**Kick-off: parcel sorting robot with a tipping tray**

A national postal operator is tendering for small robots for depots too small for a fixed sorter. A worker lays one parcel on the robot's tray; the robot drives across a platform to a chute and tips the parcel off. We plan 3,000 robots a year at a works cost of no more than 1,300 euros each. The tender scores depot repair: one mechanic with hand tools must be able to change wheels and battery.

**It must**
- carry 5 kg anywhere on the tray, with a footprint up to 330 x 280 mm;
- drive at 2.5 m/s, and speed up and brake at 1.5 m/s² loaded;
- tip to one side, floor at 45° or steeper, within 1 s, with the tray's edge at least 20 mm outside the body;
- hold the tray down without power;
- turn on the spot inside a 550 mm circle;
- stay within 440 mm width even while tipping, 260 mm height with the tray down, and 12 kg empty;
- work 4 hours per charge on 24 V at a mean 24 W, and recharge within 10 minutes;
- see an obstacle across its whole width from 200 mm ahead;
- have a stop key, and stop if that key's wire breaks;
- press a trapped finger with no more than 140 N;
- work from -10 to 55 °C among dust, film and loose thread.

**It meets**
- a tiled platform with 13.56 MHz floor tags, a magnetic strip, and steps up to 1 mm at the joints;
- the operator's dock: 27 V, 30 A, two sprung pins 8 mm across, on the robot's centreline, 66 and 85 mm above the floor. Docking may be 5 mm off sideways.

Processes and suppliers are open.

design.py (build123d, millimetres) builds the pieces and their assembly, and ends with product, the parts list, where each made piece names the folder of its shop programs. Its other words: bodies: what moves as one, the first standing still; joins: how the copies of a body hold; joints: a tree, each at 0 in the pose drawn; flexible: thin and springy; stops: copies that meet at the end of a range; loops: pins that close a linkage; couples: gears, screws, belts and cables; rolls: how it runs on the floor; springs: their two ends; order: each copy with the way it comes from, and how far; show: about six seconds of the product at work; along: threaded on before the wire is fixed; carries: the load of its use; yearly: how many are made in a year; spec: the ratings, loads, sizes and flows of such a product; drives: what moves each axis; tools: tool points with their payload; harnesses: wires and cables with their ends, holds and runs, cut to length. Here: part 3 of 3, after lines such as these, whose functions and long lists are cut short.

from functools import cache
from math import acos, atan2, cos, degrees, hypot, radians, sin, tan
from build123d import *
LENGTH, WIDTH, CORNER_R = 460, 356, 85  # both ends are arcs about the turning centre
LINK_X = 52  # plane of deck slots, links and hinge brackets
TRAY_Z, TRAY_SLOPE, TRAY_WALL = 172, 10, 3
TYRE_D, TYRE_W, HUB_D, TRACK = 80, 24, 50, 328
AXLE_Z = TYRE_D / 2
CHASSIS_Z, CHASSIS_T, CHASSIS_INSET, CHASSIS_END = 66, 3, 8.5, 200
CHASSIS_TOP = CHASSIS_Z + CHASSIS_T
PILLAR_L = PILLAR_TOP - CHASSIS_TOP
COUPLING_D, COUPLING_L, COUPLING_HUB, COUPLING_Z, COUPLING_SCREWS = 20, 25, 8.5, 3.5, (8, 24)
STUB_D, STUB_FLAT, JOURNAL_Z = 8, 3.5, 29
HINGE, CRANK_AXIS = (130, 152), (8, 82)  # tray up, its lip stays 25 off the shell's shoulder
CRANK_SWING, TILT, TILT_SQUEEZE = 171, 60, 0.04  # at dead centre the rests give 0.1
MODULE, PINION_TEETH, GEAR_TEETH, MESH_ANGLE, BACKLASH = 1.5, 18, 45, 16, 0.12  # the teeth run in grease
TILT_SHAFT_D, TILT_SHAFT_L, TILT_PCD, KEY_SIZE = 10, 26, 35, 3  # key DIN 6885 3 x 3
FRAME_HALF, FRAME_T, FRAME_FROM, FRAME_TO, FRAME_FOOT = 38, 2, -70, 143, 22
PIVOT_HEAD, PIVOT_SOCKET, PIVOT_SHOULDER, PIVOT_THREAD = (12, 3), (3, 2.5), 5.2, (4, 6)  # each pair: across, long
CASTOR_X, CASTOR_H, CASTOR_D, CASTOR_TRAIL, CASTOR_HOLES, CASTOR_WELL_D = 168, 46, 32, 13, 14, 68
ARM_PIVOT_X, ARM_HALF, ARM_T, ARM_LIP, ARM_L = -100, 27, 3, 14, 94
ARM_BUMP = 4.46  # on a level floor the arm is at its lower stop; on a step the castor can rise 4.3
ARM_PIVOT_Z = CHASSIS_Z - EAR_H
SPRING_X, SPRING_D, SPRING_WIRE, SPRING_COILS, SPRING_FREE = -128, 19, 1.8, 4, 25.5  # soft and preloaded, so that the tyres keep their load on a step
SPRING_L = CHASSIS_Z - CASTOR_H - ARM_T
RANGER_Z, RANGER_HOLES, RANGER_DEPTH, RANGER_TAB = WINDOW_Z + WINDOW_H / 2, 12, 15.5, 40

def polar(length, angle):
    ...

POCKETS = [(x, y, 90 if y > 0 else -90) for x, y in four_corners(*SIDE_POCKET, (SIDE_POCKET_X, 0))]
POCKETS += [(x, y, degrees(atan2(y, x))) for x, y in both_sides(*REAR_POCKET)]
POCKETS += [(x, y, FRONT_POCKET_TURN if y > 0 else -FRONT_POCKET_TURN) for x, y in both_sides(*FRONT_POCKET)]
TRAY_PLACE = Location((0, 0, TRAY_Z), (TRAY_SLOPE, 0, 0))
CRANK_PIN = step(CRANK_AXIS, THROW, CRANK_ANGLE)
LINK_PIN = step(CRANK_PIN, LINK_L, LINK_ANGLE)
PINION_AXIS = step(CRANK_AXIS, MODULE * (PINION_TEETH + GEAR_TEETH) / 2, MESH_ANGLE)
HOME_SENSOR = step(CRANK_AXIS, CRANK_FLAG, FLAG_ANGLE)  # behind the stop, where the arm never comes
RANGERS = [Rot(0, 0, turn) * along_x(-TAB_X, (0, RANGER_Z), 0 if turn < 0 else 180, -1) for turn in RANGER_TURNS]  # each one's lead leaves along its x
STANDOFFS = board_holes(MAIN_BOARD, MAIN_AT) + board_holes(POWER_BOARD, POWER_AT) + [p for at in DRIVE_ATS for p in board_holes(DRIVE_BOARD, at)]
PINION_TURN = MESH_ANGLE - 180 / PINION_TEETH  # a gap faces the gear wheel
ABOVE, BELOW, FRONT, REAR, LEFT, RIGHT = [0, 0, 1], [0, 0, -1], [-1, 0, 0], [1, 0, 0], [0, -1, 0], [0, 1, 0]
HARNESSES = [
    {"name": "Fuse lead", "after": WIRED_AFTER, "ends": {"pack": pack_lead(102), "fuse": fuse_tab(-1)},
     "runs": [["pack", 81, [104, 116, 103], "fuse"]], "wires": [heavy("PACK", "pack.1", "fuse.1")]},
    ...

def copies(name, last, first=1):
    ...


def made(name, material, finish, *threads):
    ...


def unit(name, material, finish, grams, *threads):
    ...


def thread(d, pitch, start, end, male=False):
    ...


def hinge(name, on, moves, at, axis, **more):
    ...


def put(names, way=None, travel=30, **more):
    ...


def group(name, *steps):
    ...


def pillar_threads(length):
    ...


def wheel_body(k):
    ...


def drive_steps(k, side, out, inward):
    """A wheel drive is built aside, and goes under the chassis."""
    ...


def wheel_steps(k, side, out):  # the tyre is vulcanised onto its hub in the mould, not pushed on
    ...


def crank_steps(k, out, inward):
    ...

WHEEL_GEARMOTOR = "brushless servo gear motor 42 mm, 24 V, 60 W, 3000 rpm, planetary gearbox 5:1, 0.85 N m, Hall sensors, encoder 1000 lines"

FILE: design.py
TILT_GEARMOTOR = "brushless servo gear motor 42 mm, 24 V, 60 W, 3000 rpm, planetary gearbox 20:1, 3 N m, Hall sensors, encoder 1000 lines"
CASTOR = "swivel castor, top plate 38 x 38, 32 x 14 polyurethane, ball bearing, 20 kg"
HOME_SWITCH = "inductive proximity sensor M5 x 0.5, 1.5 mm, 10 to 30 V, NPN, with lead"
BUMPER = "rubber foot 20 x 10, screw hole M4, 9 kg"
LOCKED = {"material": "steel, with a nylon patch as thread lock", "finish": "zinc steel"}
YELLOW, BLACK = "#f2c21a plastic", "#1e1d20 plastic"

product = {
    "name": "Parcel sorting tilt-tray robot",
    "yearly": 3000,
    "pieces": {
        **made("Tray", "ABS", YELLOW), **made("Upper shell", "ABS", YELLOW), **made("Lower body", "ABS", BLACK), **made("Arch cover", "ABS", BLACK),
        **made("Front window", "PC", "#16110f plastic"),  # dark, but clear to infrared
        **made("Tray rest", "TPU", BLACK), **made("Keypad", "silicone", "#4a3820 translucent plastic"),
        **made("Contact block", "PA6-GF30 V0", BLACK), **made("Charging contact", "copper", "nickel"),
        **made("Chassis plate", "aluminium 5052-H32", "aluminium"), **made("Castor arm", "aluminium 5052-H32", "aluminium"),
        **made("Tray carrier", "aluminium 5052-H32", "black anodised aluminium"),
        **made("Tilt frame", "structural steel S355", "zinc steel", thread(5, 0.5, *[(x, HOME_SENSOR[0], HOME_SENSOR[1] - CHASSIS_TOP) for x in (FRAME_HALF, FRAME_HALF - FRAME_T)])),
        **made("Hinge bracket", "structural steel S355", "blackened steel"), **made("Arm bracket", "structural steel S355", "blackened steel"),
        **made("Lift link", "steel DC01", "blackened steel"), **made("Crank buffer", "TPU", BLACK), **made("Guide hood", "ABS", BLACK),
        **made("Battery strap", "galvanised steel DX51D", "zinc steel"), **made("Battery pad", "foam", "black foam"),
        **made("Drive bracket", "aluminium 6063-T6", "aluminium"), **made("Bearing spacer", "aluminium 6061-T6", "aluminium"),
        **made("Wheel axle", "steel C45", "blackened steel"), **made("Wheel hub", "aluminium 6061-T6", "aluminium"), **made("Tyre", "rubber NR", "black rubber"),
        **made("Pinion", "alloy steel 42CrMo4", "blackened steel"), **made("Gear wheel", "alloy steel 42CrMo4", "blackened steel"),
        **made("Crank shaft", "steel C45", "blackened steel"), **made("Crank", "structural steel S355", "blackened steel"),
        **made("Crank pin", "stainless steel 303", "stainless steel"),
        **made("Pivot screw", "stainless steel 304", "stainless steel", thread(PIVOT_THREAD[0], 0.7, (0, 0, -1), (0, 0, -PIVOT_THREAD[1]), True)),
        **made("Castor spring", "spring steel", "steel"), **made("Spring post", "free-cutting steel 11SMnPb30", "blackened steel"),
        **made("Main board", "FR4", "green"), **made("Drive board", "FR4", "green"), **made("Power board", "FR4", "green"),
        **made("Guide board", "FR4", "green"), **made("Key board", "FR4", "green"),
        "Wheel gearbox": unit(WHEEL_GEARMOTOR, "steel", "steel", 210),
        "Wheel gearbox shaft": unit(WHEEL_GEARMOTOR, "steel C45", "steel", 12),
        "Wheel motor": unit(WHEEL_GEARMOTOR, "steel and copper", "black paint", 340),
        "Wheel encoder": unit(WHEEL_GEARMOTOR, "PBT", "dark grey plastic", 20),
        "Tilt gearbox": unit(TILT_GEARMOTOR, "steel", "steel", 300, *[thread(4, 0.7, (*polar(TILT_PCD / 2, a), 0), (*polar(TILT_PCD / 2, a), -8)) for a in range(45, 360, 90)]),
        "Tilt gearbox shaft": unit(TILT_GEARMOTOR, "steel C45", "steel", 25),
        "Tilt motor": unit(TILT_GEARMOTOR, "steel and copper", "black paint", 340),
        "Tilt encoder": unit(TILT_GEARMOTOR, "PBT", "dark grey plastic", 20),
        "Coupling": unit("jaw coupling 20 x 25, bores 8, 5 N m", "aluminium", "aluminium", 17,
                         *[thread(4, 0.7, (0, -COUPLING_D / 2, z), (0, -STUB_D / 2, z)) for z in COUPLING_SCREWS]),
        "Castor plate": unit(CASTOR, "zinc steel", "zinc steel", 32), "Castor fork": unit(CASTOR, "zinc steel", "zinc steel", 34),
        "Castor wheel": unit(CASTOR, "polyurethane", "dark grey plastic", 14),
        "Battery": unit("lithium titanate battery pack 24 V 4 Ah, 10 cells, with balancer, protection and thermistor", "cells in an ABS case", "#2456a6 plastic", 1750),
        "Fuse holder": unit("panel holder for a maxi blade fuse, 32 V 60 A, tabs 9.5", "PA6-GF30 V0", "black plastic", 26),
        "Main fuse": unit("maxi blade fuse 40 A, 32 V", "zinc in a PA6 body", "orange plastic", 6),
        "Fuse cap": {**unit("blind rubber grommet for a 50 mm hole, 2.5 mm panel", "rubber", "black rubber", 8), "flexible": True},
        "Tag reader": unit("RFID floor tag reader 13.56 MHz, 5 V 0.5 W, UART", "ABS", "dark grey plastic", 22),
        "Ranger": unit("infrared time-of-flight distance sensor, 8 x 8 zones over 45 degrees, 4 m, 5 V 0.6 W, UART", "ABS", "black plastic", 8,
                       *[thread(4, 0.7, (x, 0, 0), (x, 0, 7)) for x in (-RANGER_HOLES, RANGER_HOLES)]),
        "Home sensor": unit(HOME_SWITCH, "stainless steel", "stainless steel", 4, thread(5, 0.5, (0, 0, 0), (0, 0, -22), True)),
        "Sensor nut": unit("thin nut M5 x 0.5", "stainless steel", "stainless steel", 0.5, thread(5, 0.5, (0, 0, 0), (0, 0, 2.5))),
        "Bearing outer ring": {"bought": "BEARING 6001"}, "Bearing inner ring": {"bought": "BEARING 6001"},
        "Shaft bush": unit("flanged plain bush 12 x 14 x 5, flange 20, plastic", "filled pa6 with solid lubricant", "dark grey plastic", 0.5),
        "Pivot bush": unit("flanged plain bush 8 x 10 x 4, flange 15, plastic", "filled pa6 with solid lubricant", "dark grey plastic", 0.3),
        "Bore circlip": {**unit("bore circlip DIN 472 28 x 1.2", "spring steel", "blackened steel", 1.8), "flexible": True},
        "Axle circlip": {**unit("shaft circlip DIN 471 12 x 1", "spring steel", "blackened steel", 0.5), "flexible": True},
        "Crank clip": {"bought": "DIN6799 7"},
        "Key": unit("parallel key DIN 6885 A 3 x 3 x 18", "steel C45", "steel", 1.2),
        "Spring pin": unit("spring pin ISO 8752 4 x 24", "spring steel", "blackened steel", 1.4),
        "Dowel": {"bought": "ISO2338 4x10"},
        **{f"{name} washer": unit("large washer ISO 7093 M5", "zinc steel", "zinc steel", 1.5) for name in ("Crank", "Limit")},
        "Bump stop": unit(BUMPER, "rubber", "black rubber", 2.9), "Bump stop washer": unit(BUMPER, "zinc steel", "zinc steel", 0.6),
        **{f"{name} limiter": unit("headed compression limiter for M4, knurled, 2.5 long, brass", "brass C360", "brass", 0.7) for name in ("Body", "Shell")},

        "Tray limiter": unit("headed compression limiter for M5, knurled, 3 long, brass", "brass C360", "brass", 1.1),
        "Pillar": unit("hexagon standoff M4 x 45, 7 across flats, brass", "brass C360", "nickel", 14, *pillar_threads(PILLAR_L)),
        "Castor pillar": unit("hexagon standoff M4 x 20, 7 across flats, brass", "brass C360", "nickel", 5.5, *pillar_threads(CHASSIS_Z - CASTOR_H)),
        "Grommet": {**unit("rubber grommet for a 25 mm hole, 25 x 19, 3 mm panel", "rubber", "black rubber", 2.5), "flexible": True},
        "Board standoff": {"bought": "STANDOFF M3x12"},
        **{f"{name} nut": {"bought": "CLINCH M4"} for name in ("Chassis", "Frame", "Arm", "Pivot", "Stop")},
        **{f"{name} nut": {"bought": "CLINCH M5"} for name in ("Carrier", "Limit")},
        **{f"{name} screw": {"bought": "ISO7380 M4x10", **LOCKED} for name in ("Pillar", "Drive", "Frame", "Hinge", "Strap", "Body", "Shell", "Block", "Bump stop", "Holder")},
        **{f"{name} screw": {"bought": "ISO7380 M4x8", **LOCKED} for name in ("Hub", "Tilt gearbox", "Castor", "Sensor", "Ranger")},
        "Crank screw": {"bought": "ISO7380 M5x10", **LOCKED}, "Tray screw": {"bought": "ISO7380 M5x10", **LOCKED, "finish": "blackened steel"},
        **{f"{name} set screw": {"bought": "ISO4026 M4x6", **LOCKED} for name in ("Coupling", "Pinion")},
        "Gearbox screw": {"bought": "ISO4762 M4x12", **LOCKED}, "Board screw": {"bought": "ISO7380 M3x6", **LOCKED},
        "Terminal screw": {"bought": "ISO7380 M4x10"}, "Terminal nut": {"bought": "ISO10511 M4"},
        "Rest screw": {"bought": "TAPPING 2.9x13"}, **{f"{name} screw": {"bought": "TAPPING 2.9x9.5"} for name in ("Key board", "Arch cover")},
        "Contact screw": unit("countersunk screw for plastics 2.9 x 9.5", "stainless steel", "stainless steel", 0.5, thread(2.9, -1.3, (0, 0, -1.35), (0, 0, -9.5), True)),
        "Limit screw": {"bought": "ISO7380 M5x30", **LOCKED},
    },
    "bodies": {
        "chassis": ["Chassis plate-1"],
        "left wheel": wheel_body(1),
        "right wheel": wheel_body(2),
        "pinion": ["Tilt gearbox shaft-1", "Key-1", "Pinion-1", "Pinion set screw-1"],
        "crank": ["Crank shaft-1", "Gear wheel-1", "Spring pin-1"] + [c for name in ("", " washer", " screw", " pin", " clip") for c in copies("Crank" + name, 2)],
        "front link": ["Lift link-1", "Pivot bush-7", "Pivot nut-3", "Pivot screw-3"],
        "rear link": ["Lift link-2", "Pivot bush-8", "Pivot nut-4", "Pivot screw-4"],
        "tray": ["Tray carrier-1", "Tray-1", *copies("Carrier nut", 4), *copies("Tray limiter", 4), *copies("Tray screw", 4), *copies("Pivot bush", 4)],
        "castor arm": ["Castor arm-1", "Castor plate-1", "Limit nut-1", "Spring post-1", "Limit washer-1", "Limit screw-1", *copies("Arm nut", 4), *copies("Castor screw", 4),
                       *copies("Pivot nut", 6, 5), *copies("Pivot screw", 6, 5)],
        "front fork": ["Castor fork-1"], "front castor wheel": ["Castor wheel-1"],
        "rear fork": ["Castor fork-2"], "rear castor wheel": ["Castor wheel-2"],
    },
    "joins": [
        *[[c, "Chassis plate-1", "press"] for c in copies("Chassis nut", 17) + copies("Board standoff", len(STANDOFFS))],
        *[[c, "Chassis plate-1", "snap"] for c in copies("Grommet", 3)],
        *[[c, "Tilt frame-1", "press"] for c in copies("Frame nut", 8) + copies("Shaft bush", 2) + ["Stop nut-1"]],
        *[[c, "Castor arm-1", "press"] for c in copies("Arm nut", 4) + ["Limit nut-1"]],
        *[[c, "Tray carrier-1", "press"] for c in copies("Carrier nut", 4)],
        *[[bush, eye, "press"] for bush, eye in zip(copies("Pivot bush", 8), 4 * ["Tray carrier-1"] + copies("Arm bracket", 2) + copies("Lift link", 2))],
        *[[nut, eye, "press"] for nut, eye in zip(copies("Pivot nut", 6), copies("Hinge bracket", 2) + copies("Lift link", 2) + 2 * ["Castor arm-1"])],
        *[[f"{part}-{k}", f"{seat}-{(k + 1) // 2}", "press"] for k in range(1, 5)
          for part, seat in (("Bearing outer ring", "Drive bracket"), ("Bearing inner ring", "Wheel axle"), ("Dowel", "Drive bracket"))],
        *[[f"{part}-{k}", f"{seat}-{k}", how] for k in (1, 2)
          for part, seat, how in (("Tyre", "Wheel hub", "overmould"), ("Crank pin", "Crank", "press"),
                                  ("Bore circlip", "Drive bracket", "snap"), ("Axle circlip", "Wheel axle", "snap"), ("Crank clip", "Crank pin", "snap"))],
        ["Spring pin-1", "Gear wheel-1", "press"], ["Spring pin-1", "Crank shaft-1", "press"],
        *[[f"Battery pad-{k}", f"Battery strap-{(k + 1) // 2}", "glue"] for k in range(1, 5)],
        ["Front window-1", "Upper shell-1", "glue"], ["Guide hood-1", "Guide board-1", "glue"],
        *[[c, moulding, "press"] for name, count, moulding in (("Body", 4, "Lower body-1"), ("Shell", len(POCKETS), "Upper shell-1"), ("Tray", 4, "Tray-1"))
          for c in copies(f"{name} limiter", count)],
        ["Main fuse-1", "Fuse holder-1", "press"], ["Fuse cap-1", "Lower body-1", "snap"],
    ],
    "joints": [
        hinge("left wheel", "chassis", "left wheel", (0, -TRACK / 2, AXLE_Z), LEFT),
        hinge("right wheel", "chassis", "right wheel", (0, TRACK / 2, AXLE_Z), LEFT),
        hinge("tilt crank", "chassis", "crank", (0, *CRANK_AXIS), FRONT, range=[0, CRANK_SWING]),
        hinge("tilt pinion", "chassis", "pinion", (-FRAME_HALF, *PINION_AXIS), FRONT),
        hinge("tray tilt", "chassis", "tray", (0, *HINGE), FRONT, range=[-TILT_SQUEEZE, TILT]),
        hinge("front link", "crank", "front link", (-LINK_X, *CRANK_PIN), FRONT),
        hinge("rear link", "crank", "rear link", (LINK_X, *CRANK_PIN), FRONT),
        # Spring and rear-heavy body keep the nose up at the rated braking. A harder stop, or a parcel laid far forward, lands on the rubber.
        hinge("castor arm", "chassis", "castor arm", (ARM_PIVOT_X, 0, ARM_PIVOT_Z), RIGHT, range=[0, ARM_BUMP]),
        hinge("front castor swivel", "castor arm", "front fork", (-CASTOR_X, 0, CASTOR_H - 7), ABOVE),
        hinge("rear castor swivel", "chassis", "rear fork", (CASTOR_X, 0, CASTOR_H - 7), ABOVE),
        hinge("front castor wheel", "front fork", "front castor wheel", (CASTOR_TRAIL - CASTOR_X, 0, CASTOR_D / 2), LEFT),
        hinge("rear castor wheel", "rear fork", "rear castor wheel", (CASTOR_TRAIL + CASTOR_X, 0, CASTOR_D / 2), LEFT),
    ],
    "loops": [{"between": [link, "tray"], "at": [x, *LINK_PIN], "axis": FRONT} for link, x in (("front link", -LINK_X), ("rear link", LINK_X))],
    "couples": [{"follows": "tilt pinion", "drive": "tilt crank", "ratio": -GEAR_TEETH / PINION_TEETH, "between": ["Pinion-1", "Gear wheel-1"]}],
    "stops": [{"joint": "tray tilt", "at": 0, "between": ["Tray-1", "Tray rest-1"]},
              *[{"joint": "tilt crank", "at": end, "between": ["Crank-2", "Crank buffer-1"]} for end in (0, CRANK_SWING)],
              {"joint": "castor arm", "at": 0, "between": ["Limit washer-1", "Chassis plate-1"]},
              {"joint": "castor arm", "at": ARM_BUMP, "between": ["Castor arm-1", "Bump stop-1"]}],
    "springs": [{"copy": "Castor spring-1", "from": ["castor arm", [SPRING_X, 0, CHASSIS_Z - SPRING_L]], "to": ["chassis", [SPRING_X, 0, CHASSIS_Z]]}],
    # Each motor gives 0.19 N m at 3000 rpm. Wheels: 5:1, 600 rpm, 2.5 m/s (up to 620 rpm on worn tyres). Crank: 50:1, 60 rpm; the linkage gives 1.9 times its torque or more at the hinge.
    # The tilt drive's current limit follows the linkage. Going up it allows 2 N m at the hinge over what tray and rated parcel ask: under 120 N behind the lip.
    # Without power each motor's windings (1.5 ohm) are shorted: the loaded robot runs out in about 1 m, and a raised tray sinks slowly.
    "drives": [{"joint": "left wheel", "by": ["Wheel gearbox-1", "Wheel gearbox shaft-1"], "rated": 0.85, "peak": 1.7, "speed": 3600},
               {"joint": "right wheel", "by": ["Wheel gearbox-2", "Wheel gearbox shaft-2"], "rated": 0.85, "peak": 1.7, "speed": 3600},
               {"joint": "tilt crank", "by": ["Tilt gearbox-1", "Tilt gearbox shaft-1"], "rated": 7, "peak": 12, "speed": 360}],
    "tools": [{"on": "Tray-1", "at": [0, 0, TRAY_Z + TRAY_WALL], "payload_kg": 5}],
    "carries": [{"on": ["Tray-1"], "newtons": 49}],
    "rolls": {"along": FRONT, "wheels": [["left wheel", "Tyre-1"], ["right wheel", "Tyre-2"], ["front castor wheel", "Castor wheel-1"], ["rear castor wheel", "Castor wheel-2"]]},
    "harnesses": HARNESSES,
    "order": [
        put("Chassis plate-1"),
        put(copies("Chassis nut", 4) + copies("Board standoff", len(STANDOFFS)), BELOW),
        put(copies("Chassis nut", 15, 5) + copies("Grommet", 3), ABOVE),
        put(copies("Chassis nut", 17, 16), FRONT, 15),
        group("charging mouth", put("Contact block-1"), put(copies("Charging contact", 2), REAR, 40), put(copies("Contact screw", 2), REAR),
              put("Terminal screw-1", RIGHT), put("Terminal nut-1", path=[[0, -9, 0], [-20, 0, 0]]),
              put("Terminal screw-2", LEFT), put("Terminal nut-2", path=[[0, 9, 0], [-20, 0, 0]])),
        put("@charging mouth", REAR), put(copies("Block screw", 2), REAR),
        *[move for k, place in enumerate(RANGERS, 1)
          for move in (put(f"Ranger-{k}", Plane(place).z_dir), put(copies("Ranger screw", 2 * k, 2 * k - 1), -Plane(place).z_dir))],
        put("Fuse holder-1", BELOW), put(copies("Holder screw", 2), BELOW),
        *drive_steps(1, "left", LEFT, RIGHT),
        *drive_steps(2, "right", RIGHT, LEFT),
        put(copies("Arch cover", 2), ABOVE), put(copies("Arch cover screw", 4), BELOW),
        put(copies("Pillar", 10), ABOVE), put(copies("Pillar screw", 10), BELOW),
        put(copies("Pillar", 14, 11) + copies("Castor pillar", 4), BELOW), put(copies("Pillar screw", 18, 11), ABOVE),
        put(["Castor plate-2", "Castor fork-2", "Castor wheel-2"], BELOW), put(copies("Castor screw", 8, 5), BELOW, 60),
        put(["Bump stop-1", "Bump stop washer-1"], BELOW), put("Bump stop screw-1", BELOW),
        group("left arm bracket", put("Arm bracket-1"), put("Pivot bush-5", RIGHT)),
        group("right arm bracket", put("Arm bracket-2"), put("Pivot bush-6", LEFT)),
        group("sprung castor", put("Castor arm-1"), put(copies("Arm nut", 4), ABOVE), put("Limit nut-1", BELOW),
              put("Pivot nut-5", path=[[0, 10, 0], [0, 0, -40]]), put("Pivot nut-6", path=[[0, -10, 0], [0, 0, -40]]),
              put(["Castor plate-1", "Castor fork-1", "Castor wheel-1"], BELOW), put(copies("Castor screw", 4), BELOW, 60),
              put("@left arm bracket", LEFT), put("Pivot screw-5", LEFT), put("@right arm bracket", RIGHT), put("Pivot screw-6", RIGHT),
              put("Spring post-1", ABOVE), put("Castor spring-1", ABOVE)),
        put("@sprung castor", BELOW, 60), put(copies("Hinge screw", 8, 5), BELOW), put("Limit washer-1", ABOVE), put("Limit screw-1", ABOVE, 40),
        group("tilt gearmotor", put(["Tilt gearbox-1", "Tilt gearbox shaft-1", "Tilt motor-1", "Tilt encoder-1"]), put("Key-1", (0, *polar(1, PINION_TURN)))),
        group("tilt unit", put("Tilt frame-1"), put(copies("Frame nut", 4), BELOW, 60), put(copies("Frame nut", 8, 5), ABOVE, 60),
              put("Stop nut-1", path=[[-18, 0, 0], [0, 0, 50]]), put("Shaft bush-1", FRONT), put("Shaft bush-2", REAR),
              put("Home sensor-1", path=[[-18, 0, 0], [0, 0, 50]]), put("Sensor nut-1", path=[[-28, 0, 0], [0, 0, 50]]),
              put("@tilt gearmotor", FRONT, 40), put(copies("Tilt gearbox screw", 4), REAR, 100),
              put("Pinion-1", path=[[26, 0, 0], [0, 0, -60]]), put("Pinion set screw-1", (0, *polar(1, PINION_TURN + 90)), 40),
              put("Gear wheel-1", path=[[13, 0, 0], [0, -10, -70]]), put("Crank shaft-1", REAR, 100), put("Spring pin-1", (0, *polar(1, MESH_ANGLE + 90)), 60),
              put("Crank buffer-1", REAR), put("Pivot screw-7", REAR),
              *crank_steps(1, FRONT, REAR), *crank_steps(2, REAR, FRONT), put(copies("Hinge screw", 4), ABOVE)),
        put("@tilt unit", ABOVE, 90), put(copies("Frame screw", 4), BELOW, 70),
        group("guide", put("Guide board-1"), put("Guide hood-1", ABOVE)),
        put("@guide", BELOW), put("Tag reader-1", BELOW), put(copies("Sensor screw", 4), BELOW),
        put(["Main board-1", "Power board-1", *copies("Drive board", 3)], ABOVE, 70), put(copies("Board screw", len(STANDOFFS)), ABOVE),
        put("Battery strap-1", ABOVE, 100), put(copies("Battery pad", 2), ABOVE, 100), put("Battery-1", ABOVE, 100),
        group("top strap", put("Battery strap-2"), put(copies("Battery pad", 4, 3), BELOW, 50)),
        put("@top strap", ABOVE, 60), put(copies("Strap screw", 4), ABOVE, 60),
        group("tub", put("Lower body-1"), put(copies("Body limiter", 4), BELOW, 70)),
        put("@tub", BELOW, 110), put(copies("Body screw", 4), BELOW, 70),
        *wheel_steps(1, "left", LEFT), *wheel_steps(2, "right", RIGHT),
        group("shell", put("Upper shell-1"), put(copies("Shell limiter", len(POCKETS)), BELOW, 70), put("Front window-1", path=[[8, 0, 0], [0, 0, -70]]),
              put(copies("Tray rest", 4), ABOVE), put(copies("Rest screw", 4), ABOVE, 40),
              put("Keypad-1", BELOW, 90), put("Key board-1", BELOW, 90), put(copies("Key board screw", 2), BELOW, 90)),
        put("@shell", ABOVE, 120), put(copies("Shell screw", len(POCKETS)), ABOVE, 40),
        group("carrier", put("Tray carrier-1"), put(copies("Carrier nut", 4), (0, *polar(-1, 90 + TRAY_SLOPE)), 50),
              put(["Pivot bush-1", "Pivot bush-3"], path=[[10, 0, 0], [0, 0, -40]]), put(["Pivot bush-2", "Pivot bush-4"], path=[[-10, 0, 0], [0, 0, -40]])),
        put("@carrier", ABOVE, 50), put(["Pivot screw-1", "Pivot screw-3"], FRONT), put(["Pivot screw-2", "Pivot screw-4"], REAR),
        group("tray", put("Tray-1"), put(copies("Tray limiter", 4), Plane(TRAY_PLACE).z_dir)),
        put("@tray", ABOVE, 50), put(copies("Tray screw", 4), Plane(TRAY_PLACE).z_dir),
        put("Main fuse-1", BELOW, 50), put("Fuse cap-1", BELOW),
    ],
    "show": [{"move": {"roll": 500}, "seconds": 2}, {"move": {"tilt crank": CRANK_SWING}, "seconds": 1.2},
             {"move": {"tilt crank": 0}, "seconds": 1.2}, {"move": {"roll": 0}, "seconds": 2}],
    "spec": {"size": [LENGTH, 381, 230], "grams": 10000, "volts": 24, "watts": 24, "run_hours": 4, "celsius": [-10, 55], "ambient": 55},
}
